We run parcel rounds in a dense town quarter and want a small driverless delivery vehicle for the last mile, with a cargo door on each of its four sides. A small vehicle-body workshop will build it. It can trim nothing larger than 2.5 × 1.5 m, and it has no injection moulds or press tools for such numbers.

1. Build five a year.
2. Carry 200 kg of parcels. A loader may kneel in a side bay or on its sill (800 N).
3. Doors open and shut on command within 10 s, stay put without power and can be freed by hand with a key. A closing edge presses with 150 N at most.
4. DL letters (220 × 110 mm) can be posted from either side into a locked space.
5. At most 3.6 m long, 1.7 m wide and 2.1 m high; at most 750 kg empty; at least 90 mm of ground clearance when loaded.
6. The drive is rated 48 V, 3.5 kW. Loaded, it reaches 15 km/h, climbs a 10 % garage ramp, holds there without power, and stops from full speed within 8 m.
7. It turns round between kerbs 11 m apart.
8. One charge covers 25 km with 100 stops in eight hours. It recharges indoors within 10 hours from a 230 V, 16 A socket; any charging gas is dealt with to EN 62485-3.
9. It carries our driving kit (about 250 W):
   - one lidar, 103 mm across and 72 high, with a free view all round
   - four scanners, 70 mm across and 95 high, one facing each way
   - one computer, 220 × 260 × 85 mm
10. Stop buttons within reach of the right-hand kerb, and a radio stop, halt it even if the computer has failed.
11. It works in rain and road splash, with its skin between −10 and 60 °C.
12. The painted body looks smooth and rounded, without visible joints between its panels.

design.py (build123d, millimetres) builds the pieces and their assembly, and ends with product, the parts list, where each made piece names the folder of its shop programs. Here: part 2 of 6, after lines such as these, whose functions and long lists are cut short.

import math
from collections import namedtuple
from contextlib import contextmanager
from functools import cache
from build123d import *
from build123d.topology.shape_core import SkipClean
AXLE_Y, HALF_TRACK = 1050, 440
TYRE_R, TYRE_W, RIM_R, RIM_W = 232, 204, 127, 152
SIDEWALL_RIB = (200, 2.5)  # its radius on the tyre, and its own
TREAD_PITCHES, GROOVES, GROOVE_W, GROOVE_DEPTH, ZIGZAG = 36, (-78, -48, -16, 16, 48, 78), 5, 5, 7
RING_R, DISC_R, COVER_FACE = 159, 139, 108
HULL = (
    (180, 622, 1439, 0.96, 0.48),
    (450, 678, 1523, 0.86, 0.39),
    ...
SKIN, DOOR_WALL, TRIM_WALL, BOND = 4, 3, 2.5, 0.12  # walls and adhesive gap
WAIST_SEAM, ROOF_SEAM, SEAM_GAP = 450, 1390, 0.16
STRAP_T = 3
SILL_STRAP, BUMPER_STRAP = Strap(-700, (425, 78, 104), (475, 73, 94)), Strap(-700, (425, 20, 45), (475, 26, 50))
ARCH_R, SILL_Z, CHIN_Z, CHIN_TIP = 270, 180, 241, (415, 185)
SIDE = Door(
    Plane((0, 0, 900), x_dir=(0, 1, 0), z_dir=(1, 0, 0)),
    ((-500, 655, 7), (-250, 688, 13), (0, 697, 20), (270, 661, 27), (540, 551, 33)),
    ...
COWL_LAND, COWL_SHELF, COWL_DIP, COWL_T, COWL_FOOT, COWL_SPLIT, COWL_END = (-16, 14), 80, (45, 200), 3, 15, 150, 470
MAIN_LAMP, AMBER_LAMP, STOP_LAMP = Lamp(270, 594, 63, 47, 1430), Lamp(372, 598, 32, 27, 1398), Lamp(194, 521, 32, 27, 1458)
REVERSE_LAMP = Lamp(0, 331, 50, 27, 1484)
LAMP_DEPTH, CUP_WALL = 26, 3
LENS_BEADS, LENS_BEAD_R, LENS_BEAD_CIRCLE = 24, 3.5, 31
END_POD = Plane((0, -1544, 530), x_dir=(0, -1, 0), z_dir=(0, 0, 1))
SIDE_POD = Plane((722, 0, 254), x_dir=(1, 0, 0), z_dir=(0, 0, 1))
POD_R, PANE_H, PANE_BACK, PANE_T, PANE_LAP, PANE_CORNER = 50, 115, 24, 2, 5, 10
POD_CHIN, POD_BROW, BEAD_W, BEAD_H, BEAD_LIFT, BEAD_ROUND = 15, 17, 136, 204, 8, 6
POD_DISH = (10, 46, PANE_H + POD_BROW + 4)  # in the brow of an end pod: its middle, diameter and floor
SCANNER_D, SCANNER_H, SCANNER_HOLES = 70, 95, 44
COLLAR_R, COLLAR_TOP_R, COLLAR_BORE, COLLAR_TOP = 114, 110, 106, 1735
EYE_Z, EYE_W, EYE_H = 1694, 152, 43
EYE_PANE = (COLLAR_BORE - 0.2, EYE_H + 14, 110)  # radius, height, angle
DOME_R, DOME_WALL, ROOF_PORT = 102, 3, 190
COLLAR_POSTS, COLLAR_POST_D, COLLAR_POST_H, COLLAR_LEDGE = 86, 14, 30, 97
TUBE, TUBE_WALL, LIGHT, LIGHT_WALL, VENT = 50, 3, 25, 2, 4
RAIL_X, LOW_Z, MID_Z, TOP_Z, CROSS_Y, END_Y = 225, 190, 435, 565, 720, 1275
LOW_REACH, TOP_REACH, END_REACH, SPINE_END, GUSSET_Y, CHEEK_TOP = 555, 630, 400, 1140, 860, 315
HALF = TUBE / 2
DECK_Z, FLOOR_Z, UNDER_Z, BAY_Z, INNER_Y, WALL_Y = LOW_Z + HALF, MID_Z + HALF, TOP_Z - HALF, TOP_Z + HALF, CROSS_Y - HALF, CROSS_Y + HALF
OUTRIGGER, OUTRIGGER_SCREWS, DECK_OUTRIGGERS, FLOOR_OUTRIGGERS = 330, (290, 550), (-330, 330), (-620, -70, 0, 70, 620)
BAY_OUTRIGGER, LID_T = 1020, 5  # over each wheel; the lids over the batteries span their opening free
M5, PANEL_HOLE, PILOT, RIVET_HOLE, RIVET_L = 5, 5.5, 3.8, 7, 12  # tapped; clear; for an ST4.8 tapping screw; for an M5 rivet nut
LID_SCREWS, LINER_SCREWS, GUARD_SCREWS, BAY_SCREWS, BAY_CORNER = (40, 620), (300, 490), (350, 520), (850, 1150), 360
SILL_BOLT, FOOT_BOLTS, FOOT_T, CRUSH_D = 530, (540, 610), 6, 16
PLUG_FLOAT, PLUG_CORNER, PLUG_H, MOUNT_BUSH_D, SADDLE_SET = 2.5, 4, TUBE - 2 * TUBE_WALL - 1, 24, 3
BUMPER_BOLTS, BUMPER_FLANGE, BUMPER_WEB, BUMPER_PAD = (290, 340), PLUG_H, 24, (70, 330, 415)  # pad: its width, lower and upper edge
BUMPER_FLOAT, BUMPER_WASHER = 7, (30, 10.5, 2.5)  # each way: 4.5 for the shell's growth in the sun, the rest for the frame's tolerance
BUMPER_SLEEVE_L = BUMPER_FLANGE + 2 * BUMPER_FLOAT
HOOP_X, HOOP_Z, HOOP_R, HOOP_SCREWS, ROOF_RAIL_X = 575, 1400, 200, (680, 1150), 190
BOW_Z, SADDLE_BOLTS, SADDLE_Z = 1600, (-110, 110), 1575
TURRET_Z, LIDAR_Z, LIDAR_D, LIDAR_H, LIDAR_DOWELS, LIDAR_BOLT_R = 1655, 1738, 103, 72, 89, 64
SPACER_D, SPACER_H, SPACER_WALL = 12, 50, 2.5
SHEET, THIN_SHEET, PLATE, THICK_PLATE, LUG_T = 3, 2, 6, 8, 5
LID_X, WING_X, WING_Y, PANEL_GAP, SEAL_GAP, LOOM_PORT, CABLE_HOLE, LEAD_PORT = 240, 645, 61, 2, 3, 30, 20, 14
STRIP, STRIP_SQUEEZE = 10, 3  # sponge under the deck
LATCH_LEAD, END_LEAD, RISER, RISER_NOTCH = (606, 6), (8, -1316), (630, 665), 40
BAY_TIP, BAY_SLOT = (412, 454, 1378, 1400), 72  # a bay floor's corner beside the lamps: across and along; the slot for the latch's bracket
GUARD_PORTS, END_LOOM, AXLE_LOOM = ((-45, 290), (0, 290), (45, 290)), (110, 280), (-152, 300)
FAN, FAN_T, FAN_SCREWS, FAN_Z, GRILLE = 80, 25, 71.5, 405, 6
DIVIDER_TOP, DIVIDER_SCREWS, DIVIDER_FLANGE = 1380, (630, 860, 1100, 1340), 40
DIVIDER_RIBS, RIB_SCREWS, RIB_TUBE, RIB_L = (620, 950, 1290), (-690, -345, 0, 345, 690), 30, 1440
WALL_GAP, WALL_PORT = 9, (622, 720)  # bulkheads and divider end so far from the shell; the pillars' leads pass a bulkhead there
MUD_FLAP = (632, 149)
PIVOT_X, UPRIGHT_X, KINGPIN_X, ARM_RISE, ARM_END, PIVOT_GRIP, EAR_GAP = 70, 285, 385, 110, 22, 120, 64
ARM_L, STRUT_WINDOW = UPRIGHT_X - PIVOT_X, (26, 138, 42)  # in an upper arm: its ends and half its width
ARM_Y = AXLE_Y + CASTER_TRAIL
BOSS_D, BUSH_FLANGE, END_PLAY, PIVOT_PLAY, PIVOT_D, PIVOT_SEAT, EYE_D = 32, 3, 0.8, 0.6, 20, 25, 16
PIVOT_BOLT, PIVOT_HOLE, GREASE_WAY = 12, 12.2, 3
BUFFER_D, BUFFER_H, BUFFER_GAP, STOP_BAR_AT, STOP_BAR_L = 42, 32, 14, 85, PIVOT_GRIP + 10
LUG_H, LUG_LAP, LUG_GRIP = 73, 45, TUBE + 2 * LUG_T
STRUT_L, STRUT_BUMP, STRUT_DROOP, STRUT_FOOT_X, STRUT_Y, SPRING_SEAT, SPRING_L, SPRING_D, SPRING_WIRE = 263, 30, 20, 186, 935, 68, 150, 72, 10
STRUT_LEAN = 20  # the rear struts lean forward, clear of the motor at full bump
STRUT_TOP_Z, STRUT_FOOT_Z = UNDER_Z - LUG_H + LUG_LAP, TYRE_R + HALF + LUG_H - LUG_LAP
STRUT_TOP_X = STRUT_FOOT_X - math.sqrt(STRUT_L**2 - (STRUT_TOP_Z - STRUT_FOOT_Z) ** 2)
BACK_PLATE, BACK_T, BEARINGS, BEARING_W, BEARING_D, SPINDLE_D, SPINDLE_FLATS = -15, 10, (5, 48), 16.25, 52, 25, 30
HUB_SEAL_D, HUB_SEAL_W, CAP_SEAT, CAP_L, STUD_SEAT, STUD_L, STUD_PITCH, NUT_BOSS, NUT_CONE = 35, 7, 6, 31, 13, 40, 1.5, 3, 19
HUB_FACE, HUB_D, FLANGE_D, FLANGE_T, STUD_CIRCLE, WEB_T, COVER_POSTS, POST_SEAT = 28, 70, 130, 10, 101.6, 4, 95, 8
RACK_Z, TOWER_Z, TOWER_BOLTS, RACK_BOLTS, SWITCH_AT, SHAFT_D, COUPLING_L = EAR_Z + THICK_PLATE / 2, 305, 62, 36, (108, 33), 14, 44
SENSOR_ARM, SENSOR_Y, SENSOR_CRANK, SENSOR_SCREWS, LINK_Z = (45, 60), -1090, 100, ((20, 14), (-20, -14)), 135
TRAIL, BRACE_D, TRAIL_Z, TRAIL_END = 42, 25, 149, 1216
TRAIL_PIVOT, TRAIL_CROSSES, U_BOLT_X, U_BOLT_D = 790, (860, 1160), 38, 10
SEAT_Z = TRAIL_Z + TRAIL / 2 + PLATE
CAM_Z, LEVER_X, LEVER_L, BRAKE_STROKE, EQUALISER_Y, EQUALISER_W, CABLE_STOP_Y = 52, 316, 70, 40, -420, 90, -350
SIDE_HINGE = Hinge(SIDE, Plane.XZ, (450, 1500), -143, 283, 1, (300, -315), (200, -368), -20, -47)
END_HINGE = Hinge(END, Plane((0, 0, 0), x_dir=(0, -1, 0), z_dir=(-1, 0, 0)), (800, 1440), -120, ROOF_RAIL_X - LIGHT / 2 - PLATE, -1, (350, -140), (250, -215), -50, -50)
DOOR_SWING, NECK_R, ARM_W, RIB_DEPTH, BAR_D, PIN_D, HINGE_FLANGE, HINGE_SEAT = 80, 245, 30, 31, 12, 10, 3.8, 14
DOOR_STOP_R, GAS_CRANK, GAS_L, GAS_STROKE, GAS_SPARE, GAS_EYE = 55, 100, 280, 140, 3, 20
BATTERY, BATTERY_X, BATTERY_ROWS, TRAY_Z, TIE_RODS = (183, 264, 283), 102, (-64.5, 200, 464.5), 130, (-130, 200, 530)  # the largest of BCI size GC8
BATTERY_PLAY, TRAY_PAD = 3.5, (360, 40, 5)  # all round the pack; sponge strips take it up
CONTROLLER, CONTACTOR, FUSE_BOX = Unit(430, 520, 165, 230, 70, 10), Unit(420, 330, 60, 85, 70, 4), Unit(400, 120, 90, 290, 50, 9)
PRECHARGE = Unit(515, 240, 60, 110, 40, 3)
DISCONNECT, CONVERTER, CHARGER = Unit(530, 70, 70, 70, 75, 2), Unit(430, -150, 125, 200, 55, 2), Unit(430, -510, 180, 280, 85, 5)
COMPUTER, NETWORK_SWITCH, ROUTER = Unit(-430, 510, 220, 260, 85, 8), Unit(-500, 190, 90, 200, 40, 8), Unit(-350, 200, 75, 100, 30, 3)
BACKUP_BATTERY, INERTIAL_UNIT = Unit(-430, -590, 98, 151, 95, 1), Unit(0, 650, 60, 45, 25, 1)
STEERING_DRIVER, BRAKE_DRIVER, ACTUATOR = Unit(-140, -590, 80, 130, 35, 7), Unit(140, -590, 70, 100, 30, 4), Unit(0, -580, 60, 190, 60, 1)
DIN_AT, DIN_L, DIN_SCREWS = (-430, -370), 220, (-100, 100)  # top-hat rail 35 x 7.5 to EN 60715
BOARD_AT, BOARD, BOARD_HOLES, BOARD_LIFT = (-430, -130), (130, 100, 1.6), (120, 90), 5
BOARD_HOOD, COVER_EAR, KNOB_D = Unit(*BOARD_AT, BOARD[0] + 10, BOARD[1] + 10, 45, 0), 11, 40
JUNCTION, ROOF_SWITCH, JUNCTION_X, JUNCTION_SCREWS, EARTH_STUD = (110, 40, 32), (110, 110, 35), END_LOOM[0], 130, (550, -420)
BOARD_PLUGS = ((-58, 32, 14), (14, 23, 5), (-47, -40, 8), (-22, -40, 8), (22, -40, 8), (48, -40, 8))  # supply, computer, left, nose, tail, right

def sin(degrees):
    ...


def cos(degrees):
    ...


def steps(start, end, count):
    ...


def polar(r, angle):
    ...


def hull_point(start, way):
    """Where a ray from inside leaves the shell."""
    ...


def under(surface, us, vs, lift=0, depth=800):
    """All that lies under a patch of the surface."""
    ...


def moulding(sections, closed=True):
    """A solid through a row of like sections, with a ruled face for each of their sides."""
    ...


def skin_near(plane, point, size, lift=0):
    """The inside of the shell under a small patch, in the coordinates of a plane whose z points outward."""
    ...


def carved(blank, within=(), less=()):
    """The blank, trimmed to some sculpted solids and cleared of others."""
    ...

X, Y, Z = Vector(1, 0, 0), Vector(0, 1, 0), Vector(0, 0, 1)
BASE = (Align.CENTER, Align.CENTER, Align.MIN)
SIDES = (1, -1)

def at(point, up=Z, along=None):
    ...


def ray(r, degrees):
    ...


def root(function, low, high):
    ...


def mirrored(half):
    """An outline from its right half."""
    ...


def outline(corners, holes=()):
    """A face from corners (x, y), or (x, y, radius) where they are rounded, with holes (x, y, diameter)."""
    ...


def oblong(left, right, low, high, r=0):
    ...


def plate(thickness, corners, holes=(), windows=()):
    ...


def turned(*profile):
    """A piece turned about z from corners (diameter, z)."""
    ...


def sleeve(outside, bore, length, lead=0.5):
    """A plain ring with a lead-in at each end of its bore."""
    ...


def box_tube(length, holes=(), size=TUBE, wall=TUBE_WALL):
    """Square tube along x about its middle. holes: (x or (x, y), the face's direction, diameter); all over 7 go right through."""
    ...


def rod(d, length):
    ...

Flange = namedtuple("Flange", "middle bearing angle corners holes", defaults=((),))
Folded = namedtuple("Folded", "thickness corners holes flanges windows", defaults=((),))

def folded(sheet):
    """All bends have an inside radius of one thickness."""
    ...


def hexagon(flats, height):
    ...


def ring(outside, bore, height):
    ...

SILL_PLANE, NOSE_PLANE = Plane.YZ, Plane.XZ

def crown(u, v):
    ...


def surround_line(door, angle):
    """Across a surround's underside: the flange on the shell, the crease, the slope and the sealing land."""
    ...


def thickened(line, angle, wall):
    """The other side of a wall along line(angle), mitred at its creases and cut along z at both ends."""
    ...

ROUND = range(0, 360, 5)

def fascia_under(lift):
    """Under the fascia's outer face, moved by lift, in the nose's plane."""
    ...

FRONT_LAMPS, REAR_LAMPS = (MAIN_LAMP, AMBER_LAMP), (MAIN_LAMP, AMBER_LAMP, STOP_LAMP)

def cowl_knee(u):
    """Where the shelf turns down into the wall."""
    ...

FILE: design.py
def lamp_housing(lamps, skin, hand=1):
    """Cups behind the mouths in a skin, each with a seat and a stud hole for its lamp."""
    with BuildPart() as housing:
        for lamp in lamps:
            with BuildSketch(Plane.XY.offset(lamp.face - LAMP_DEPTH - CUP_WALL)):
                with Locations((hand * lamp.x, lamp.z)):
                    Circle(lamp.mouth + CUP_WALL)
            extrude(amount=150)
        for a, b in zip(lamps[:1] * 2, lamps[1:]):
            with BuildSketch(Plane.XY.offset(max(a.face, b.face) - LAMP_DEPTH - CUP_WALL)):
                with Locations(Location((hand * (a.x + b.x) / 2, (a.z + b.z) / 2), math.degrees(math.atan2(b.z - a.z, hand * (b.x - a.x))))):
                    Rectangle(math.hypot(b.x - a.x, b.z - a.z), 50)
            extrude(amount=150)
        for lamp in lamps:
            with Locations((hand * lamp.x, lamp.z, lamp.face)):
                Cylinder(lamp.r + 0.3, LAMP_DEPTH, align=(Align.CENTER, Align.CENTER, Align.MAX), mode=Mode.SUBTRACT)
                Cylinder(4.3, 90, align=(Align.CENTER, Align.CENTER, Align.MAX), mode=Mode.SUBTRACT)
            with Locations((hand * lamp.x, lamp.z, lamp.face - 6)):
                Cone(lamp.r + 0.3, lamp.mouth - 0.5, 10, align=(Align.CENTER, Align.CENTER, Align.MIN), mode=Mode.SUBTRACT)
            with Locations((hand * lamp.x, lamp.z, lamp.face + 4)):
                Cylinder(lamp.mouth - 0.5, 250, align=(Align.CENTER, Align.CENTER, Align.MIN), mode=Mode.SUBTRACT)
    return carved(housing.part, [skin])


def make_left_headlamp_housing():
    return lamp_housing(FRONT_LAMPS, fascia_under(-SKIN - BOND), 1)


def make_right_headlamp_housing():
    return lamp_housing(FRONT_LAMPS, fascia_under(-SKIN - BOND), -1)


def make_left_tail_lamp_housing():
    return lamp_housing(REAR_LAMPS, fascia_under(-SKIN - BOND), -1)


def make_right_tail_lamp_housing():
    return lamp_housing(REAR_LAMPS, fascia_under(-SKIN - BOND), 1)


def make_reversing_lamp_housing():
    return lamp_housing((REVERSE_LAMP,), skin_near(NOSE_PLANE, (0, -1500, REVERSE_LAMP.z), (160, 160), -SKIN - BOND))


def lamp_unit(lamp):
    """Sealed LED lamp with a bezel and a domed lens, on a hollow M8 stud; z = 0 is its seat."""
    r, face = lamp.r, LAMP_DEPTH
    with BuildPart() as unit:
        with BuildSketch(Plane.XZ):
            with BuildLine():
                Polyline((0, face + 6), (0, 0), (2.2, 0), (2.2, -14), (4, -14), (4, 0), (r, 0), (r, face), (r - 2, face + 2), (r * 0.84, face + 2), (r * 0.8, face))
                ThreePointArc((r * 0.8, face), (r * 0.4, face + 4.5), (0, face + 6))
            make_face()
        revolve(axis=Axis.Z)
    return unit.part


def make_headlamp():
    """A ring of prisms stands round its lens."""
    body = lamp_unit(MAIN_LAMP)
    with BuildPart() as unit:
        add(body)
        with PolarLocations(LENS_BEAD_CIRCLE, LENS_BEADS), Locations((0, 0, LAMP_DEPTH)):
            Cone(LENS_BEAD_R, LENS_BEAD_R / 2, LENS_BEAD_R + 1, align=BASE)
    return unit.part


# ================================================================ scanner pods and turret
def pod_plan(r, back):
    with BuildSketch() as plan:
        Circle(r)
        Rectangle(back, 2 * r, align=(Align.MAX, Align.CENTER))
    return plan.sketch


def pane_outline(grow=0):
    """A scanner's window, seen from the side."""
    return Plane.XZ * outline(oblong(-PANE_BACK - grow, 2 * POD_R, -grow, PANE_H + grow, PANE_CORNER + grow))


def pod(skins, rim, chin, brow, dish=None):
    """A scanner's fairing with a bead round its foot; chin and brow: how steeply they run back into the skin."""
    plan, rebate, room = pod_plan(POD_R, 160), pod_plan(POD_R - PANE_T - 0.2, 160), pod_plan(POD_R - 5, 170)
    low, high = -POD_CHIN, PANE_H + POD_BROW
    with BuildPart() as bead:
        with BuildSketch(Plane.YZ):
            with Locations((0, PANE_H / 2 + 4)):
                RectangleRounded(BEAD_W, BEAD_H, 16)
        extrude(amount=-150)
        add(rim, mode=Mode.INTERSECT)
        fillet(bead.faces().filter_by(lambda face: face.geom_type not in (GeomType.PLANE, GeomType.CYLINDER)).sort_by(SortBy.AREA)[-1].edges(), BEAD_ROUND)
    with BuildPart() as seat:
        extrude(pane_outline(0.3), amount=60, both=True)
        extrude(rebate, amount=200, both=True, mode=Mode.SUBTRACT)
    with BuildPart() as fairing:
        extrude(plan, amount=250, both=True)
        with BuildSketch(Plane.XZ):
            Polygon((POD_R + 5, low), (POD_R + 5, high), (-155, high + 210 * brow), (-155, low - 210 * chin), align=None)
        extrude(amount=80, both=True, mode=Mode.INTERSECT)
        caps = fairing.faces().sort_by(Axis.Z)
        fillet([edge for cap in (caps[0], caps[-1]) for edge in cap.edges() if edge.center().X > -150], 6)
        if dish:
            with Locations((dish[0], 0, dish[2])):
                Cylinder(dish[1] / 2, 40, align=BASE, mode=Mode.SUBTRACT)
        add(bead.part)
        add(seat.part, mode=Mode.SUBTRACT)
        extrude(room.moved(Pos(0, 0, PANE_LAP)), amount=PANE_H - 2 * PANE_LAP, mode=Mode.SUBTRACT)
        with Locations((PANE_LAP - PANE_BACK, 0, PANE_LAP)):
            Box(100, 120, PANE_H - 2 * PANE_LAP, align=(Align.MIN, Align.CENTER, Align.MIN), mode=Mode.SUBTRACT)
        with Locations(Plane((0, 0, -2), z_dir=(0, 0, -1))), Locations((0, SCANNER_HOLES / 2, 40), (0, -SCANNER_HOLES / 2, 40)):
            CounterBoreHole(2.25, 4.5, 40, depth=50)
    return carved(fairing.part, less=skins)


def make_end_pod():
    skin, rim = (END_POD.location.inverse() * NOSE_PLANE.location * fascia_under(lift) for lift in (BOND, BEAD_LIFT))
    return pod([skin], rim, 0.2, 0.22, POD_DISH)


def make_side_pod():
    """It bridges the sill and the door's surround."""
    into = SIDE_POD.location.inverse()
    sill, rim = (into * SILL_PLANE.location * skin_near(SILL_PLANE, (660, 0, middle), (200, size), lift) for middle, size, lift in ((265, 196, BOND), (320, 280, BEAD_LIFT + 2)))
    line = cache(lambda angle: surround_line(SIDE, angle))
    tops = [thickened(line, a, TRIM_WALL + BOND) for a in ROUND]
    band = moulding([[top[0] + Vector(*polar(BOND, a)), *top[1:], top[-1] - (0, 0, 150), top[0] + Vector(*polar(BOND, a), -150)] for a, top in zip(ROUND, tops)])
    return pod([sill, into * SIDE.plane.location * band], rim, 0.12, 0.28)


def make_scanner_window():
    outer, inner = pod_plan(POD_R, PANE_BACK), pod_plan(POD_R - PANE_T, 160)
    with BuildPart() as pane:
        with BuildSketch():
            add(outer)
            add(inner, mode=Mode.SUBTRACT)
            Rectangle(200, 2 * (POD_R - PANE_T), align=(Align.MAX, Align.CENTER), mode=Mode.SUBTRACT)
        extrude(amount=PANE_H)
        extrude(pane_outline(), amount=60, both=True, mode=Mode.INTERSECT)
    return pane.part


def make_turret_collar():
    """Two posts are screwed to the camera's plate from below; it lifts off with window and dome."""
    roof, foot = under(crown, steps(-18, 18, 7), steps(-11, 11, 7), BOND), HULL[-1][0] - 15
    with BuildPart() as collar:
        with BuildSketch(Plane.XZ) as wall:
            Polygon((COLLAR_BORE, foot), (COLLAR_R, foot), (COLLAR_TOP_R, COLLAR_TOP), (DOME_R + BOND, COLLAR_TOP), (DOME_R + BOND, COLLAR_TOP - 3),
                    (COLLAR_LEDGE, COLLAR_TOP - 3), (COLLAR_LEDGE, COLLAR_TOP - 6), (COLLAR_BORE, COLLAR_TOP - 6), align=None)
            fillet(wall.vertices().group_by(Axis.Y)[-1].sort_by(Axis.X)[-1], 3)
        revolve(axis=Axis.Z)
        with BuildSketch(Plane.XZ):
            with Locations((0, EYE_Z)):
                SlotOverall(EYE_W, EYE_H)
        extrude(amount=200, mode=Mode.SUBTRACT)
        with Locations((0, 0, TURRET_Z)), PolarLocations(COLLAR_POSTS, 2):
            Cylinder(COLLAR_POST_D / 2, COLLAR_POST_H, align=BASE)
            Box(COLLAR_BORE + 2 - COLLAR_POSTS, COLLAR_POST_D - 4, COLLAR_POST_H, align=(Align.MIN, Align.CENTER, Align.MIN))
            Cylinder(PILOT / 2, 24, align=BASE, mode=Mode.SUBTRACT)
    return carved(collar.part, less=[roof])


def make_turret_window():
    r, height, angle = EYE_PANE
    with BuildPart() as pane:
        with BuildSketch(Plane.XZ):
            with Locations((r, 0)):
                Rectangle(PANE_T, height, align=(Align.MAX, Align.CENTER))
        revolve(axis=Axis.Z, revolution_arc=angle)
    return pane.part


def make_dome():
    with BuildPart() as dome:
        with Locations((0, 0, -3)):
            Sphere(DOME_R)
            Sphere(DOME_R - DOME_WALL, mode=Mode.SUBTRACT)
        split(bisect_by=Plane.XY)
    return dome.part


# ================================================================ wheels, each about its own middle, z outward
def make_tyre():
    half, bead = TYRE_W / 2, RIM_W / 2
    wall = [(RIM_R + 14, bead + 1), (RIM_R + 30, half - 6), (TYRE_R - 50, half), (TYRE_R - 24, half - 9), (TYRE_R - 7, half - 34), (TYRE_R - 1, 35)]
    cutters = []
    for middle in GROOVES:
        floor = TYRE_R - GROOVE_DEPTH - max(abs(middle) - 30, 0) ** 2 / 210
        turns = [(180 * k / TREAD_PITCHES, middle + ZIGZAG * (-1) ** k * (0.6 if abs(middle) > 70 else 1)) for k in range(2 * TREAD_PITCHES)]
        rows = [[Vector(*polar(r, a), z + side * GROOVE_W / 2) for r, side in ((floor, -1), (floor, 1), (TYRE_R + 5, 1), (TYRE_R + 5, -1))] for a, z in turns]
        lines = [[Edge.make_line(p, q) for p, q in zip(a, b)] for a, b in zip(rows, rows[1:] + rows[:1])]
        cutters.append(Solid(Shell([Face.make_surface_from_curves(four[k - 1], four[k]) for four in lines for k in range(4)])).fix())
    with BuildPart() as tyre:
        with BuildSketch(Plane.XZ):
            with BuildLine():
                Spline(*wall, (TYRE_R, 0), *[(r, -z) for r, z in wall[::-1]])
                lining = [(RIM_R, bead - 12), (RIM_R + 35, half - 16), (TYRE_R - 30, half - 22), (TYRE_R - 14, 40)]
                Polyline(wall[0], (RIM_R + 14, bead), (RIM_R, bead), *lining, *[(r, -z) for r, z in lining[::-1]], (RIM_R, -bead), (RIM_R + 14, -bead), (RIM_R + 14, -bead - 1))
            make_face()
            with Locations(*[(SIDEWALL_RIB[0], side * (half - 5)) for side in SIDES]):
                Circle(SIDEWALL_RIB[1])
        revolve(axis=Axis.Z)
        add(cutters, rotation=(0, 0, 2), mode=Mode.SUBTRACT)
    return tyre.part


def make_cover_disc():
    """Crowned disc; the bead on its skirt snaps behind the ring."""
    r, face = DISC_R, COVER_FACE
    with BuildPart() as disc:
        with BuildSketch(Plane.XZ):
            with BuildLine():
                ThreePointArc((r, face + 1.5), (r / 2, face + 4.5), (0, face + 5.5))
                Line((0, face + 5.5), (0, face + 3))
                ThreePointArc((0, face + 3), (r / 2, face + 2), (r - 8.2, face - 0.6))
                Polyline((r - 8.2, face - 0.6), (r - 8.2, face - 15), (r - 6.5, face - 15), (r - 5.2, face - 11.5), (r - 6, face - 11.1), (r - 6, face - 1), (r, face - 1), (r, face + 1.5))
            make_face()
        revolve(axis=Axis.Z)
        with PolarLocations(r - 6, 8, start_angle=22.5), Locations((0, 0, face - 10)):
            Box(20, 70, 16, mode=Mode.SUBTRACT)
    return disc.part


def make_cover_ring():
    """Three posts stand on the wheel's web; the disc snaps into the bore."""
    bore, seat, web = DISC_R - 5.8, COVER_FACE - 1, COVER_FACE - 22
    with BuildPart() as cover:
        with BuildSketch(Plane.XZ):
            with BuildLine():
                ThreePointArc((DISC_R + 6, seat), (RING_R - 5, seat - 1.8), (RING_R, seat - 7))
                Polyline((RING_R, seat - 7), (DISC_R + 1, seat - 10), (DISC_R + 1, web), (COVER_POSTS - 10, web), (COVER_POSTS - 10, web + 4), (bore + 2.5, web + 4),
                         (bore + 2.5, seat - 10), (bore, seat - 10), (bore, seat - 1), (bore + 1, seat), (DISC_R + 6, seat))
            make_face()
        revolve(axis=Axis.Z)
        with PolarLocations(COVER_POSTS, 3), Locations((0, 0, HUB_FACE + WEB_T)):
            Cylinder(8, web - HUB_FACE - WEB_T, align=BASE)
        with PolarLocations(COVER_POSTS, 3), Locations((0, 0, web + 4)):
            CounterBoreHole(2.75, 5.5, web + 4 - HUB_FACE - WEB_T - POST_SEAT)
    return cover.part


def make_rim():
    """Steel rim 10 x 6 with its valve."""
    bead, well, web = RIM_W / 2, RIM_R - 17, HUB_FACE + WEB_T
    half = [(well, 38), (RIM_R, 52), (RIM_R, bead), (RIM_R + 13.9, bead), (RIM_R + 13.9, bead + 3), (RIM_R - 3, bead + 3), (RIM_R - 3, 53.5), (well - 3, 39.5)]
    with BuildPart() as rim:
        with BuildSketch(Plane.XZ):
            Polygon(*half, (well - 3, web), (HUB_D / 2 + 0.15, web), (HUB_D / 2 + 0.15, HUB_FACE), (well - 3, HUB_FACE), *[(r, -z) for r, z in half[::-1]], align=None)
        revolve(axis=Axis.Z)
        with Locations(at((-well - 5, 0, 46), (1, 0, 1.5))):
            Cylinder(4, 32, align=BASE)
        with PolarLocations(COVER_POSTS, 3), Locations((0, 0, HUB_FACE - WEB_T)):
            Cylinder(6, WEB_T, align=BASE)
            Cylinder(2.5, 2 * WEB_T, align=BASE, mode=Mode.SUBTRACT)
        with PolarLocations(STUD_CIRCLE / 2, 4, start_angle=45), Locations((0, 0, web)):
            Cylinder(13, NUT_BOSS, align=BASE)
        with PolarLocations(STUD_CIRCLE / 2, 4, start_angle=45), Locations((0, 0, web + NUT_BOSS)):
            CounterSinkHole(STUD_SEAT / 2, NUT_CONE / 2, counter_sink_angle=60)
    return rim.part


def make_wheel_stud():
    """Its serrated collar is pressed into the hub's flange; z = 0 is under the head."""
    collar = STUD_SEAT + 0.08
    return turned((0, 4), (20, 4), (20, 0), (collar, 0), (collar, 2 - FLANGE_T), (12, 1 - FLANGE_T), (12, 1 - STUD_L), (10, -STUD_L), (0, -STUD_L))


def make_wheel_nut():
    """Its 60 degree cone centres the rim and springs the raised seat."""
    body = hexagon(NUT_CONE + 2, 12)
    with BuildPart() as lug:
        add(body)
        Cone(NUT_CONE / 2 - 4 * sin(30) / cos(30), NUT_CONE / 2, 4, align=(Align.CENTER, Align.CENTER, Align.MAX))
        Hole(6)
    return lug.part


# ================================================================ frame: MIG-welded square tube
POST_Z, UPPER_RAIL_Y, SPINE_Y = (DECK_Z + UNDER_Z) / 2, (WALL_Y + END_Y - HALF) / 2, -(WALL_Y + SPINE_END) / 2
OUTRIGGER_X = RAIL_X + HALF + OUTRIGGER / 2
BULKHEAD_HOLES = [(s * HOOP_X, z) for s in SIDES for z in HOOP_SCREWS] + [(s * (HOOP_X - HOOP_R - 50), HOOP_Z) for s in SIDES]
# Where the tubes take rivet nuts: the place along each, and the direction of the face.
NUT_SEATS = {
    "Floor rail": [*[(s * y, Z) for s in SIDES for y in LID_SCREWS], (EARTH_STUD[1], -Y)],
    **{f"{level} cross member": [(s * x, -Y) for s in SIDES for x in LINER_SCREWS] for level in ("Lower", "Upper")},
    "Post": [(z - POST_Z, Z) for z in GUARD_SCREWS],
    "Upper rail": [(y - UPPER_RAIL_Y, Z) for y in BAY_SCREWS],
    "End member": [seat for s in SIDES for seat in ((s * BAY_CORNER, Z), (JUNCTION_X + s * JUNCTION_SCREWS / 2, -Y))],
    "Spine": [((SENSOR_Y - SPINE_Y - along, across), -Z) for along, across in SENSOR_SCREWS],
    "Outrigger": [(x - OUTRIGGER_X, Z) for x in OUTRIGGER_SCREWS],
    "Hoop": [(point, Z) for point in BULKHEAD_HOLES],
}


def nut_holes(name):
    return [(x, face, RIVET_HOLE) for x, face in NUT_SEATS[name]]


def make_main_rail():
    return box_tube(2 * INNER_Y, [(0, -Z, VENT)])


def make_floor_rail():
    return box_tube(2 * INNER_Y, nut_holes("Floor rail"))


def make_lower_cross_member():
    return box_tube(2 * LOW_REACH, nut_holes("Lower cross member") + [(s * SILL_BOLT, Z, 11) for s in SIDES])


def make_upper_cross_member():
    return box_tube(2 * TOP_REACH, nut_holes("Upper cross member") + [(s * x, Z, d) for s in SIDES for x, d in zip(FOOT_BOLTS, (CRUSH_D, 11))])


def make_crush_tube():
    """Welded through a cross member, so that a hoop's or a bumper's bolt doesn't flatten it."""
    return sleeve(CRUSH_D - 0.1, 11, TUBE)


def make_post():
    return box_tube(UNDER_Z - DECK_Z, nut_holes("Post"))


def make_upper_rail():
    return box_tube(END_Y - HALF - WALL_Y, nut_holes("Upper rail"))


def make_end_member():
    return box_tube(2 * END_REACH, nut_holes("End member") + [(s * x, -Y, CRUSH_D) for s in SIDES for x in BUMPER_BOLTS])


def make_strut_member():
    return box_tube(2 * (RAIL_X - HALF), [(RAIL_X / 3, -Z, VENT)])


def make_spine():
    return box_tube(SPINE_END - WALL_Y, nut_holes("Spine"))


def make_outrigger():
    return box_tube(OUTRIGGER, nut_holes("Outrigger"), LIGHT, LIGHT_WALL)


THRESHOLD = (FLOOR_OUTRIGGERS[3] - 13, INNER_Y - PANEL_GAP)


def make_threshold_rail():
    """Joins the outriggers' tips under a wing lid's outer edge, where a loader kneels."""
    return box_tube(THRESHOLD[1] - THRESHOLD[0], (), LIGHT, LIGHT_WALL)


def front_eyes(side):
    return Vector(side * STRUT_FOOT_X, -ARM_Y, STRUT_FOOT_Z), Vector(side * STRUT_TOP_X, -ARM_Y, STRUT_TOP_Z)


def rear_eyes(side):
    foot = Vector(side * RAIL_X, STRUT_Y, SEAT_Z + LUG_H)
    return foot, foot + (0, -STRUT_LEAN, math.sqrt(STRUT_L**2 - STRUT_LEAN**2))


def travel_of(eyes, pivot, axis):
    """The angles at which a strut reaches the ends of its stroke, shortest first."""
    foot, top = eyes
    return [root(lambda a: ((foot - pivot).rotate(Axis((0, 0, 0), axis), a) + pivot - top).length - STRUT_L - k, -15, 15) for k in (-STRUT_BUMP, STRUT_DROOP)]


ARM_SWING = travel_of(front_eyes(1), Vector(PIVOT_X, -ARM_Y, TYRE_R), -Y)
STOP_BAR = Vector(PIVOT_X, TYRE_R) + ray(STOP_BAR_AT, ARM_SWING[1]) + ray(HALF + BAR_D / 2, ARM_SWING[1] - 90)


def make_pivot_plate():
    """Straddles the spine; carries all four front arms and the rebound stops."""
    edge, top = PIVOT_X + ARM_END, TYRE_R + ARM_RISE
    half = [(HALF + 0.2, DECK_Z), (HALF + 0.2, LOW_Z - 20), (STOP_BAR.X + 18, LOW_Z - 20, 14), (STOP_BAR.X + 18, STOP_BAR.Y + 18, 14), (edge, TYRE_R + 25, 30), (edge, top + ARM_END, 20)]
    holes = [(PIVOT_X, TYRE_R, PIVOT_HOLE), (PIVOT_X, top, PIVOT_HOLE), (STOP_BAR.X, STOP_BAR.Y, BAR_D + 0.2), (PIVOT_X + 30, LOW_Z + 10, 30)]
    return plate(THICK_PLATE, mirrored(half), [(s * x, z, d) for s in SIDES for x, z, d in holes], [oblong(-48, 48, TYRE_R + 15, top - 8, 20)])


def make_stop_bar():
    return rod(BAR_D, STOP_BAR_L)


def make_pivot_cheek():
    """Lies on a rear post, and carries the trailing frame."""
    corners = [(INNER_Y + 8, DECK_Z), (WALL_Y, DECK_Z), (WALL_Y, TRAIL_Z - 24, 10), (TRAIL_PIVOT + 26, TRAIL_Z - 24, 20), (TRAIL_PIVOT + 26, TRAIL_Z + 25, 20), (WALL_Y - 5, CHEEK_TOP), (INNER_Y + 8, CHEEK_TOP)]
    return plate(LUG_T, corners, [(TRAIL_PIVOT, TRAIL_Z, PIVOT_HOLE)])


def make_gusset():
    """Leads a rear strut's load from the upper rail into the post."""
    foot = CHEEK_TOP + 1
    corners = [(INNER_Y + 8, foot), (WALL_Y + 5, foot, 5), (GUSSET_Y, UNDER_Z, 10), (GUSSET_Y, BAY_Z - 8), (WALL_Y + 1, BAY_Z - 8), (WALL_Y + 1, UNDER_Z - 1), (INNER_Y + 8, UNDER_Z - 1)]
    return plate(LUG_T, corners)


def make_strut_lug():
    """About its eye."""
    return plate(LUG_T, mirrored([(HALF - 3, -LUG_H), (HALF - 3, 21, 20)]), [(0, 0, PIVOT_HOLE)])


def make_steering_shelf():
    """About the rack's middle."""
    holes = [hole for s in SIDES for hole in ((s * RACK_BOLTS, 0, 9), (s * SWITCH_AT[0], SWITCH_AT[1], PANEL_HOLE), (s * SWITCH_AT[0], SWITCH_AT[1] + 14, PANEL_HOLE))]
    neck, wing = RACK_BOLTS + 20, SWITCH_AT[0] + 14
    return plate(PLATE, mirrored([(neck, -20, 10), (neck, 22, 10), (wing, 22, 8), (wing, 60, 8)]), holes)


TRAY_W, TRAY_L = 2 * (RAIL_X - HALF - 2 * SHEET), BATTERY_ROWS[2] - BATTERY_ROWS[0] + BATTERY[1] + 2 * BATTERY_PLAY - 2 * SHEET
TRAY_WALL = DECK_Z - TRAY_Z - 2 * SHEET - 6


def tray_wall(half, lap):
    return [(1 - half, 0), (half - 1, 0), (half + lap, 2), (half + lap, TRAY_WALL), (-half - lap, TRAY_WALL), (-half - lap, 2)]


BATTERY_TRAY = Folded(
    SHEET,
    oblong(-TRAY_W / 2, TRAY_W / 2, -TRAY_L / 2, TRAY_L / 2),
    [(0, y - BATTERY_ROWS[1], 9) for y in TIE_RODS] + [(s * BATTERY_X, y - BATTERY_ROWS[1], 30) for s in SIDES for y in BATTERY_ROWS],
    [Flange(ray(reach / 2, a), a, 90, tray_wall(width / 2, lap)) for reach, width, lap, first in ((TRAY_L, TRAY_W, SHEET - 0.5, 90), (TRAY_W, TRAY_L, 2 * SHEET, 0)) for a in (first, first + 180)],
)


def make_battery_tray():
    """Its walls lap at the corners, which are welded shut down to a small drain."""
    return folded(BATTERY_TRAY)


HOLD_DOWN, TRAY_RIB = (TRAY_L - 20, 70, 6), 20


def make_tray_rib():
    """Parts the two rows of batteries."""
    return box_tube(HOLD_DOWN[0], [(y - BATTERY_ROWS[1], Z, 9) for y in TIE_RODS], TRAY_RIB, LIGHT_WALL)


def make_hold_down():
    """Three bolts draw it down on the batteries' lids, and so clamp them on the tray."""
    length, width, thickness = HOLD_DOWN
    return plate(thickness, oblong(-width / 2, width / 2, -length / 2, length / 2, 6), [(0, y - BATTERY_ROWS[1], 9) for y in TIE_RODS])


# ================================================================ cage
HOOP_FOOT, ROOF_RAIL_Z = BAY_Z + FOOT_T, HOOP_Z + LIGHT

def make_hoop():
    with BuildPart() as hoop:
        with BuildLine():
            FilletPolyline((HOOP_X, HOOP_FOOT), (HOOP_X, HOOP_Z), (-HOOP_X, HOOP_Z), (-HOOP_X, HOOP_FOOT), radius=HOOP_R)
        with BuildSketch(Plane((HOOP_X, HOOP_FOOT), x_dir=X, z_dir=Y)):
            RectangleRounded(LIGHT, LIGHT, LIGHT_WALL)
            Rectangle(LIGHT - 2 * LIGHT_WALL, LIGHT - 2 * LIGHT_WALL, mode=Mode.SUBTRACT)
        sweep()
        with Locations(*[(x, z, LIGHT / 2) for x, z in BULKHEAD_HOLES]):
            Hole(RIVET_HOLE / 2, depth=LIGHT_WALL)
    return hoop.part


def make_hoop_foot():
    return plate(FOOT_T, oblong(-50, 50, -22, 22, 6), [(x - HOOP_X, 0, 11) for x in FOOT_BOLTS])


def make_roof_rail():
    return box_tube(2 * CROSS_Y + LIGHT, (), LIGHT, LIGHT_WALL)


def gas_pin(hinge, swing=0):
    return Vector(hinge.pivot) + ray(GAS_CRANK, hinge.leg + swing)


def gas_anchor(hinge):
    return gas_pin(hinge) + ray(GAS_L, hinge.leg + hinge.strut)


def drive_anchor(hinge):
    return gas_pin(hinge) + ray(GAS_L, hinge.leg + hinge.drive)


ANCHORS = {1: gas_anchor, -1: drive_anchor}  # by the hand of the door's arm


def door_stop(hinge):
    """The head of an M8 screw, which the gooseneck's leg meets just before the strut runs out."""
    return Vector(hinge.pivot) + ray(DOOR_STOP_R, hinge.leg + DOOR_SWING) + ray(ARM_W / 2 + 6.5, hinge.leg + DOOR_SWING + 90)


def make_roof_bow():
    """Straddles the roof rails; both side doors hang on it, one's strut on an ear and the other's actuator above its own."""
    (x, z), anchor, pin, stop = SIDE_HINGE.pivot, gas_anchor(SIDE_HINGE), gas_pin(SIDE_HINGE), door_stop(SIDE_HINGE)
    top, notch = ROOF_RAIL_Z + LIGHT / 2, LIGHT / 2 + 0.2
    half = [(anchor.X - 45, z - 20, 20), (anchor.X - 16, anchor.Y - 16, 12), (anchor.X + 16, anchor.Y - 16, 12), (ROOF_RAIL_X - 25, top - 12), (ROOF_RAIL_X - notch, top - 12), (ROOF_RAIL_X - notch, top),
            (ROOF_RAIL_X + notch, top), (ROOF_RAIL_X + notch, top - 12), (ROOF_RAIL_X + 25, top - 12), (pin.X, pin.Y + 22, 100), (stop.X + 28, stop.Y - 16, 8), (x + 6, z + 15, 30), (ROOF_RAIL_X - 40, BOW_Z, 100)]
    holes = [(s * u, v, 8) for s in SIDES for u, v, _ in (Vector(x, z), anchor, drive_anchor(SIDE_HINGE), stop)] + [(u, SADDLE_Z, 9) for u in SADDLE_BOLTS]
    wing = [(135, z - 40, 25), (365, z - 15, 12), (365, z + 13, 12), (135, z + 72, 25)]
    return plate(PLATE, mirrored(half), holes, [oblong(-78, 78, z + 5, z + 72, 25), *[[(s * u, v, r) for u, v, r in wing[::s]] for s in SIDES]])


def make_hinge_cheek():
    """Lies on a roof rail and over the hoop; an end door hangs on it."""
    (y, z), anchor, stop, low = END_HINGE.pivot, gas_anchor(END_HINGE), door_stop(END_HINGE), ROOF_RAIL_Z - LIGHT / 2 + 3
    corners = [(y - 30, low, 30), (stop.X + 14, stop.Y - 16, 10), (stop.X + 14, stop.Y + 9, 10), (y + 6, z + 16, 30), (anchor.X - 40, z + 16, 12), (anchor.X - 18, anchor.Y - 16, 12), (anchor.X + 16, anchor.Y - 16, 12), (anchor.X + 70, low, 30)]
    return plate(PLATE, corners, [(y, z, 8), (anchor.X, anchor.Y, 8), (stop.X, stop.Y, 8), (anchor.X + 8, low - 42, 45)])


BOW_INNER, LIDAR_PLATE_Z, CAMERA_PLATE_Z = SIDE_HINGE.cheek - PLATE, LIDAR_Z - LUG_T, TURRET_Z - LUG_T
BRIDGE_Z, ROOF_BOX_Y = CAMERA_PLATE_Z - SPACER_H - PLATE, 165
LIDAR_BOLTS = [ray(LIDAR_BOLT_R, a) for a in (90, 210, 330)]


def make_sensor_bridge():
    holes = [(p.X, p.Y, 6) for p in LIDAR_BOLTS] + [(0, end * ROOF_BOX_Y + s * JUNCTION_SCREWS / 2, M5) for s in SIDES for end in SIDES] + [(0, 0, 80)]
    return plate(PLATE, mirrored([(30, -BOW_INNER), (74, 0, 200), (30, BOW_INNER)]), holes)


def make_lidar_plate():
    """The lidar's base takes one 1/4-20 screw and two dowels."""
    with BuildPart() as disc:
        Cylinder(LIDAR_BOLT_R + 10, LUG_T, align=BASE)
        with Locations(*LIDAR_BOLTS, (0, 0)):
            Hole(3.3)
        with GridLocations(LIDAR_DOWELS, 0, 2, 1):
            Hole(1.99)
    return disc.part


def make_camera_plate():
    """The road camera takes one 1/4-20 screw; two ears carry the turret's collar."""
    with BuildPart() as disc:
        with BuildSketch():
            Circle(LIDAR_BOLT_R + 10)
            SlotCenterToCenter(2 * COLLAR_POSTS, COLLAR_POST_D + 2)
        extrude(amount=LUG_T)
        with GridLocations(2 * COLLAR_POSTS, 0, 2, 1):
            Hole(PANEL_HOLE / 2)
        with Locations(*LIDAR_BOLTS, (0, 0)):
            Hole(3.3)
    return disc.part


def make_lidar_spacer():
    return ring(SPACER_D, SPACER_D - 2 * SPACER_WALL, LIDAR_PLATE_Z - TURRET_Z)


def make_spacer():
    return sleeve(SPACER_D, 6.6, SPACER_H)


# ================================================================ mounts that are bonded into the shell
def end_plug(hand, reach, z, bolt, head):
    """Floats on a rubber bush in the end of a front cross member, which takes up the frame's tolerance and the shell's growth in the sun.
    Its corners clear the tube's, and its sides the weld bead. head: the pad's edges along y and z."""
    (near, far), (low, high) = head
    skin = SILL_PLANE.location * skin_near(SILL_PLANE, (600, -(near + far) / 2, (low + high) / 2), (90, high - low + 40), -SKIN - BOND)
    with BuildPart() as plug:
        with Locations((reach + PLUG_FLOAT, -CROSS_Y, z)):
            Box(TUBE, TUBE - 2 * (TUBE_WALL + PLUG_FLOAT), PLUG_H, align=(Align.MAX, Align.CENTER, Align.CENTER))
        chamfer(plug.edges().filter_by(Axis.X), PLUG_CORNER)
        with Locations((reach + PLUG_FLOAT, -far, low)):
            Box(100, far - near, high - low, align=Align.MIN)
        with Locations((bolt, -CROSS_Y, z)):
            Cylinder(MOUNT_BUSH_D / 2, TUBE, mode=Mode.SUBTRACT)
    piece = carved(plug.part, [skin])
    return piece if hand > 0 else mirror(piece, about=Plane.YZ)


SILL_PAD, PILLAR_PAD = ((INNER_Y + 2, WALL_Y - PLUG_FLOAT), (SILL_Z + 2, SILL_Z + 85)), ((CROSS_Y, WALL_Y - PLUG_FLOAT), (TOP_Z - 70, TOP_Z + 24))


def make_left_sill_mount():
    return end_plug(1, LOW_REACH, LOW_Z, SILL_BOLT, SILL_PAD)


def make_right_sill_mount():
    return end_plug(-1, LOW_REACH, LOW_Z, SILL_BOLT, SILL_PAD)


def make_left_pillar_mount():
    return end_plug(1, TOP_REACH, TOP_Z, FOOT_BOLTS[1], PILLAR_PAD)


def make_right_pillar_mount():
    return end_plug(-1, TOP_REACH, TOP_Z, FOOT_BOLTS[1], PILLAR_PAD)


def bumper_bracket(hand):
    """Slides on two steel sleeves, in rubber bushes: it is pushed out to meet the bumper, and follows the shell as that grows.
    Its pad takes the bumper's weight, and a nudge once it has come back against the end member."""
    (width, low, high), middle, face = BUMPER_PAD, sum(BUMPER_BOLTS) / 2, END_Y + HALF + BUMPER_FLOAT
    root = face + BUMPER_FLANGE
    skin, back = (NOSE_PLANE.location * skin_near(NOSE_PLANE, (middle, -1400, (low + high) / 2), (width + 60, 500 - 2 * k), -SKIN - BOND - k) for k in (0, 8))
    with BuildPart() as pad:
        with Locations((middle, -root, low)):
            Box(width, 200, high - low, align=(Align.CENTER, Align.MAX, Align.MIN))
        add(back, mode=Mode.SUBTRACT)
    with BuildPart() as bracket:
        with BuildSketch(Plane.YZ.offset(middle)):
            Polygon((-face, UNDER_Z), (-root, UNDER_Z), (-root - 60, high), (-root - 200, high), (-root - 200, low), (-root - 40, low), align=None)
        extrude(amount=BUMPER_WEB / 2, both=True)
        with Locations((middle, -face, UNDER_Z)):
            Box(BUMPER_BOLTS[1] - BUMPER_BOLTS[0] + 44, BUMPER_FLANGE, TUBE - 2, align=(Align.CENTER, Align.MAX, Align.MIN))
        with Locations(*[at((x, -root, TOP_Z), -Y) for x in BUMPER_BOLTS]):
            Hole(MOUNT_BUSH_D / 2)
        add(pad.part)
    piece = carved(bracket.part, [skin])
    return piece if hand > 0 else mirror(piece, about=Plane.YZ)


def make_left_bumper_bracket():
    return bumper_bracket(1)


def make_right_bumper_bracket():
    return bumper_bracket(-1)


def make_bumper_sleeve():
    """Its bolt clamps it on a crush tube, past the nylon."""
    return sleeve(CRUSH_D - 0.1, 11, BUMPER_SLEEVE_L)


SADDLE_T = 24


def make_roof_saddle():
    """Its slots let it be set to the roof."""
    roof = skin_near(Plane.XY, (0, -SIDE_HINGE.cheek, BOW_Z), (340, 100), -SKIN - BOND)
    with BuildPart() as saddle:
        with BuildSketch(Plane.XZ.offset(SIDE_HINGE.cheek)):
            with Locations((0, SADDLE_Z - 16)):
                Rectangle(2 * SADDLE_BOLTS[1] + 50, 120, align=(Align.CENTER, Align.MIN))
            with Locations(*[(x, SADDLE_Z) for x in SADDLE_BOLTS]):
                SlotCenterToCenter(2 * SADDLE_SET, 9, rotation=90, mode=Mode.SUBTRACT)
            with Locations((0, SADDLE_Z)):
                RectangleRounded(2 * SADDLE_BOLTS[1] - 50, 70, 20, mode=Mode.SUBTRACT)
        extrude(amount=SADDLE_T)
    return carved(saddle.part, [roof])


# ================================================================ floors and walls
def beam(y, z, margin=SEAL_GAP):
    """How far a panel reaches toward the shell; an edge seal closes the gap."""
    return round(hull_point((0, y, z), X).X - SKIN - margin)


def lip(y, z, lining=0):
    """How far an edge seal reaches. Each is drawn as the part that fills the gap, squeezed, without its grip on the panel"""
    here, beside, above = (hull_point((0, y + dy, z + dz), X).X for dy, dz in ((0, 0), (1, 0), (0, 1)))
    return round(here - (SKIN + lining) * math.hypot(1, beside - here, above - here) + 0.3, 1)


def panel_holes(points, d=PANEL_HOLE):
    return [(x, y, d) for x, y in points]


def unit_screws(unit):
    corners = [(sx * (unit.w / 2 - 10), sy * (unit.l / 2 - 10)) for sx, sy in ((1, 1), (-1, -1), (1, -1), (-1, 1))]
    return corners if unit.l > 180 and unit.h > 55 else corners[:2]


DECK_UNITS = {"Motor controller": CONTROLLER, "Contactor": CONTACTOR, "Precharge relay": PRECHARGE, "Fuse box": FUSE_BOX, "Disconnect": DISCONNECT, "Converter": CONVERTER, "Charger": CHARGER,
              "Computer": COMPUTER, "Network switch": NETWORK_SWITCH, "Router": ROUTER, "Inertial unit": INERTIAL_UNIT,
              "Steering driver": STEERING_DRIVER, "Brake driver": BRAKE_DRIVER, "Brake actuator": ACTUATOR}
DECK_HOLES = [(s * x, y) for s in SIDES for x in OUTRIGGER_SCREWS for y in DECK_OUTRIGGERS]
DIN_HOLES = [(DIN_AT[0] + x, DIN_AT[1]) for x in DIN_SCREWS]
BOARD_POSTS = [(BOARD_AT[0] + sx * BOARD_HOLES[0] / 2, BOARD_AT[1] + sy * BOARD_HOLES[1] / 2) for sx in SIDES for sy in SIDES]


def cover_screws(unit):
    return [(s * (unit.w / 2 + COVER_EAR), 0) for s in SIDES]


def deck_edge():
    return [(beam(y, DECK_Z), y) for y in steps(1 - INNER_Y, INNER_Y - 1, 8)]


def make_deck_seal():
    return plate(SHEET, [*[(lip(y, DECK_Z + SHEET / 2), y) for y in steps(1 - INNER_Y, INNER_Y - 1, 15)], *deck_edge()[::-1]])


MIDDLE_STRIP, OUTER_STRIP = 2 * (RAIL_X - HALF), LOW_REACH - RAIL_X - HALF


def deck_strip(length):
    """Stuck along the top of a cross member or of the tray's end wall; the deck squeezes it."""
    return plate(STRIP, oblong(-length / 2, length / 2, 0, STRIP))


def make_equipment_deck():
    """With its seals, the battery tray, the sills, the liners and the splash guards it shuts the electrics off from the road."""
    units = [(unit.x + x, unit.y + y) for unit in DECK_UNITS.values() for x, y in unit_screws(unit)]
    covers = [(unit.x + x, unit.y + y) for unit in (BOARD_HOOD, BACKUP_BATTERY) for x, y in cover_screws(unit)]
    holes = panel_holes([*DECK_HOLES, *units, EARTH_STUD]) + panel_holes(DIN_HOLES + covers, PILOT) + panel_holes(BOARD_POSTS, 4.2) + [(DISCONNECT.x, DISCONNECT.y, KNOB_D + 1)]
    bay = oblong(HALF - RAIL_X, RAIL_X - HALF, BATTERY_ROWS[1] - TRAY_L / 2 - SHEET, BATTERY_ROWS[1] + TRAY_L / 2 + SHEET)
    return plate(SHEET, mirrored(deck_edge()), holes, [bay])


def unit_cover(unit, play):
    """Open underneath, with an ear at each side."""
    with BuildPart() as cover:
        with BuildSketch():
            SlotCenterToCenter(unit.w + 2 * COVER_EAR, 20)
        extrude(amount=SHEET)
        with BuildSketch():
            RectangleRounded(unit.w + 2 * (play + SHEET), unit.l + 2 * (play + SHEET), 5)
        extrude(amount=unit.h + SHEET)
        Box(unit.w + 2 * play, unit.l + 2 * play, unit.h, align=BASE, mode=Mode.SUBTRACT)
        with Locations(*cover_screws(unit)):
            Hole(PANEL_HOLE / 2)
    return cover.part


def make_board_hood():
    """Bedded in sealant over the lamp board; each lead leaves through a grommet."""
    blank = unit_cover(BOARD_HOOD, 0)
    with BuildPart() as hood:
        add(blank)
        with Locations(*[plug[:2] for plug in BOARD_PLUGS]):
            Hole(LEAD_PORT / 2)
    return hood.part


def make_backup_cradle():
    """Its rim holds the battery down on the deck."""
    unit = BACKUP_BATTERY
    blank = unit_cover(unit, 0.5)
    with BuildPart() as cradle:
        add(blank)
        Box(unit.w - 24, unit.l - 24, 3 * unit.h, mode=Mode.SUBTRACT)
        with Locations((0, 0, unit.h / 2)):
            Box(2 * unit.w, unit.l - 50, unit.h - 40, mode=Mode.SUBTRACT)
            Box(unit.w - 40, 2 * unit.l, unit.h - 40, mode=Mode.SUBTRACT)
    return cradle.part


LID_HOLES = [(s * RAIL_X, -y) for s in SIDES for y in LID_SCREWS]
WING_HOLES, WING_LID_HOLES = ([(x, y) for x in OUTRIGGER_SCREWS for y in rows] for rows in (FLOOR_OUTRIGGERS[2:3], FLOOR_OUTRIGGERS[3:]))
FLOOR_Y, BRACKET_SLOT = INNER_Y - PANEL_GAP, (-LIGHT / 2 - LUG_T - 1.5, -LIGHT / 2 + 1.5)


def make_service_lid():
    """One of two halves over the batteries; it slides out under the divider and through a side door."""
    return plate(LID_T, oblong(-LID_X, LID_X, -FLOOR_Y, -PANEL_GAP / 2, 6), panel_holes(LID_HOLES))


def make_floor_wing():
    """The strip that stays under a side latch: a slot passes the latch's bracket, and a hole its leads."""
    inner, end, (near, far) = LID_X + PANEL_GAP, RAIL_X + OUTRIGGER - 50, BRACKET_SLOT
    corners = [(inner, -WING_Y), (WING_X, -WING_Y), (WING_X, near), (end, near), (end, far), (WING_X, far), (WING_X, WING_Y), (inner, WING_Y)]
    return plate(SHEET, corners, panel_holes(WING_HOLES) + [(*LATCH_LEAD, CABLE_HOLE)])


def make_wing_lid():
    """One of four over the fuses and electronics. Looms rise through its open notch, so that it lifts out free."""
    inner, post, end, notch = LID_X + PANEL_GAP, RAIL_X + HALF + LUG_T + 1, WALL_Y - 1, 2 * RISER[0] - WING_X
    near, far = (RISER[1] + s * RISER_NOTCH / 2 for s in (-1, 1))
    corners = [(inner, WING_Y + 1), (WING_X, WING_Y + 1), (WING_X, near, 5), (notch, near, 10), (notch, far, 10), (WING_X, far, 5), (WING_X, end, 5), (post, end), (post, FLOOR_Y), (inner, FLOOR_Y)]
    return plate(SHEET, corners, panel_holes(WING_LID_HOLES))


def make_edge_trim():
    """Pushed onto the edge of a wing lid's notch, which the looms pass."""
    def notch(grow):
        return outline(oblong(2 * RISER[0] - WING_X - grow, 2 * WING_X, RISER[1] - RISER_NOTCH / 2 - grow, RISER[1] + RISER_NOTCH / 2 + grow, 10 + grow))

    outer, edge, inner = (notch(grow) for grow in (5, 0, -1.5))
    with BuildPart() as trim:
        extrude(Pos(0, 0, -1.5) * outer, amount=SHEET + 3)
        extrude(outer, amount=SHEET, mode=Mode.SUBTRACT)
        extrude(edge, amount=SHEET)
        extrude(inner, amount=2 * SHEET, both=True, mode=Mode.SUBTRACT)
        split(bisect_by=Plane.YZ.offset(WING_X - 5), keep=Keep.BOTTOM)
    return trim.part


BAY_HOLES = [(s * x, -y) for s in SIDES for x, y in ((RAIL_X, BAY_SCREWS[0]), (RAIL_X, BAY_SCREWS[1]), (BAY_CORNER, END_Y), *[(x, BAY_OUTRIGGER) for x in OUTRIGGER_SCREWS])]


def bay_edge():
    return [(beam(y, BAY_Z + SHEET, SEAL_GAP + k / 2), -y) for k, y in enumerate((WALL_Y, 900, 1030, 1130, 1210, 1270, 1320, 1362, BAY_TIP[3]))]


def make_bay_seal():
    edge = bay_edge()[:-1]
    return plate(SHEET, [*edge, *[(lip(y, BAY_Z + SHEET / 2), y) for y in steps(edge[-1][1], edge[0][1], 25)]])


def make_bay_floor():
    """It is also the top of both wheel arches; it reaches the shell at its sides, and the cowl's wall at its end."""
    back, foot, (lamps, crease, short, _) = CROSS_Y + LIGHT / 2 + THIN_SHEET + 1, FOOT_BOLTS[0] - 20, BAY_TIP
    end = [(u, round(cowl_knee(u).Y) - 2 * COWL_T) for u in steps(lamps, 0, 6)]
    slot = oblong(*BRACKET_SLOT, HALF - END_Y - BAY_SLOT, HALF - END_Y - 1, 2)
    return plate(SHEET, mirrored([(foot, -back), (foot, -WALL_Y), *bay_edge(), (crease, -short), (lamps, -short), *end]), panel_holes(BAY_HOLES) + [(*END_LEAD, CABLE_HOLE)], [slot])


LINER_HOLES = [(x, z) for x in LINER_SCREWS for z in (LOW_Z, TOP_Z)]


def liner_edge():
    """It steps back for the strap on the waist seam."""
    return [(beam(WALL_Y + SHEET, z, SEAL_GAP + STRAP_T * (abs(z - WAIST_SEAM) < 40)), z) for z in (SILL_Z, 260, 340, WAIST_SEAM - 30, WAIST_SEAM + 30, BAY_Z - 2)]


def make_liner_seal():
    low, high = SILL_STRAP.lower[0], SILL_STRAP.upper[0]
    runs = ((SILL_Z, low - 0.5, 0), (low - 0.4, high + 0.4, STRAP_T + BOND), (high + 0.5, BAY_Z - 2, 0))
    return plate(SHEET, [*[(lip(WALL_Y + SHEET / 2, z, lining), z) for start, end, lining in runs for z in steps(start, end, 6)], *liner_edge()[::-1]])


def arch_liner(foot, ports=()):
    return plate(SHEET, [(foot[0][0], BAY_Z - 2), *foot, *liner_edge()], panel_holes(LINER_HOLES) + panel_holes(ports, LEAD_PORT))


def make_front_liner():
    """Its foot is the mud flap."""
    x, z = MUD_FLAP
    return arch_liner([(RAIL_X + HALF + 0.5, z), (x, z, 2), (x - 10, SILL_Z - 3), (beam(WALL_Y + SHEET, SILL_Z), SILL_Z - 3)])


def make_rear_liner():
    return arch_liner([(RAIL_X + HALF + LUG_T + 0.5, LOW_Z - HALF), (beam(WALL_Y + SHEET, SILL_Z, 8), LOW_Z - HALF)], [(LEVER_X, TYRE_R + CAM_Z + LEVER_L)])


GUARD_HOLES = [(s * RAIL_X, z) for s in SIDES for z in GUARD_SCREWS]
FAN_HOLES = [(sx * FAN_SCREWS / 2, sy * FAN_SCREWS / 2) for sx in SIDES for sy in SIDES]
GUARD_X, GUARD_FOOT = RAIL_X + 20, DECK_Z + 0.5


def make_splash_guard():
    """Closes the front of the electrics' bay down to the cross member; all cables pass in grommets."""
    holes = panel_holes(GUARD_HOLES) + panel_holes(GUARD_PORTS, CABLE_HOLE) + panel_holes([END_LOOM], LOOM_PORT)
    return plate(SHEET, oblong(-GUARD_X, GUARD_X, GUARD_FOOT, UNDER_Z - 1, 3), holes)


def make_rear_guard():
    """The same between the pivot cheeks, with the fan's grille level with the batteries' tops."""
    cheek, step = RAIL_X - HALF - LUG_T - 0.5, CHEEK_TOP + 1
    holes = panel_holes(GUARD_HOLES + [(x, FAN_Z + z) for x, z in FAN_HOLES]) + panel_holes(GUARD_PORTS, CABLE_HOLE) + panel_holes([END_LOOM, AXLE_LOOM], LOOM_PORT)
    rows = [(round(math.sqrt((FAN / 2 - 3) ** 2 - z**2)), FAN_Z + z) for z in range(-30, 31, 10)]
    slots = [oblong(-half, half, z - GRILLE / 2, z + GRILLE / 2, 2) for half, z in rows]
    return plate(SHEET, mirrored([(cheek, GUARD_FOOT), (cheek, step), (GUARD_X, step, 3), (GUARD_X, UNDER_Z - 1, 3)]), holes, slots)


def grommet(hole, wall=SHEET):
    bore, rim, top = hole - 8, hole + 5, wall + 2
    return turned((bore, -2), (hole - 1, -2), (hole + 3, 0), (hole - 0.1, 0), (hole - 0.1, wall), (rim, wall), (rim - 2, top), (bore, top))


DIVIDER_HOLES = [(s * (DIVIDER_FLANGE / 2 + 2 * THIN_SHEET), z) for s in SIDES for z in DIVIDER_SCREWS]


WALL_PORTS = [(s * WALL_PORT[0], WALL_PORT[1]) for s in SIDES]


def headroom(x, y):
    return round(hull_point((x, y, HOOP_Z - 500), Z).Z - SKIN - WALL_GAP)


def make_bulkhead():
    """It follows the shell all round. Two slots pass the end door's goosenecks, its strut and its actuator."""
    inner, outer, floor, y = END_HINGE.cheek - 48, END_HINGE.cheek + PLATE + 1.5, END_HINGE.pivot[1] - NECK_R - 30, CROSS_Y + LIGHT / 2 + THIN_SHEET
    foot, step, middle = FOOT_BOLTS[0] - 20, HOOP_FOOT + 2, Vector(outer, y, 1000)
    flank = [(beam(y, z, WALL_GAP), z) for z in steps(step, middle.Z, 5)]
    arch = [hull_point(middle, (cos(a), 0, sin(a))) - Vector(cos(a), 0, sin(a)) * (SKIN + WALL_GAP) for a in steps(10, 90, 13)]
    half = [(foot, BAY_Z + 1), (foot, step), *flank, *[(round(p.X, 1), round(p.Z)) for p in arch], (outer, floor, 10), (inner, floor, 10), (inner, headroom(inner, y))]
    return plate(THIN_SHEET, mirrored(half), panel_holes(BULKHEAD_HOLES + DIVIDER_HOLES) + panel_holes(WALL_PORTS, LOOM_PORT))


def divider_sheet():
    """It rises to the roof, round the hoops, the bows and the boxes under the bridge; its foot is flanged, and its ends are bolted to the bulkheads."""
    end, foot, hoop = CROSS_Y + LIGHT / 2 - 2 * THIN_SHEET, FLOOR_Z + LID_T + 5 + 2 * THIN_SHEET, CROSS_Y - LIGHT / 2 - 3
    saddle, bow, notch, boxes = SIDE_HINGE.cheek + SADDLE_T + 4, BOW_INNER - 4, SIDE_HINGE.pivot[1] - 25, BRIDGE_Z - ROOF_SWITCH[2] - 4
    roof = [(y, headroom(0, y)) for y in steps(hoop, saddle, 5)]
    half = [(FLOOR_Y, foot), (FLOOR_Y, BAY_Z + 3), (end, BAY_Z + 3), (end, DIVIDER_TOP), (hoop, DIVIDER_TOP), *roof, (saddle, notch, 5), (bow, notch, 5), (bow, boxes, 5)]
    ends = [Flange((s * end, 0), 90 - 90 * s, 90, oblong(*sorted((-s * (BAY_Z + 3), -s * DIVIDER_TOP)), 0, DIVIDER_FLANGE), [(-s * z, DIVIDER_FLANGE / 2, PANEL_HOLE) for z in DIVIDER_SCREWS]) for s in SIDES]
    return Folded(THIN_SHEET, mirrored(half), panel_holes([(y, z) for y in RIB_SCREWS for z in DIVIDER_RIBS]), [Flange((0, foot), -90, 90, oblong(-FLOOR_Y, FLOOR_Y, 0, LIGHT)), *ends])


def make_divider_rib():
    return box_tube(RIB_L, [(y, Z, PILOT) for y in RIB_SCREWS], RIB_TUBE, LIGHT_WALL)


def make_divider():
    return folded(divider_sheet())


# ================================================================ front axle and steering
PIVOT_TUBE_L, KINGPIN_BOSS_L, TRAIL_BOSS_L = (gap - 2 * BUSH_FLANGE - PIVOT_PLAY for gap in (PIVOT_GRIP - 2 * THICK_PLATE, EAR_GAP, TUBE))
KNUCKLE_X = HALF_TRACK + BACK_PLATE - KINGPIN_X


def make_swing_arm():
    """The lower arm, which carries the strut."""
    return box_tube(ARM_L + 2 * ARM_END, [(s * ARM_L / 2, Y, BOSS_D) for s in SIDES])
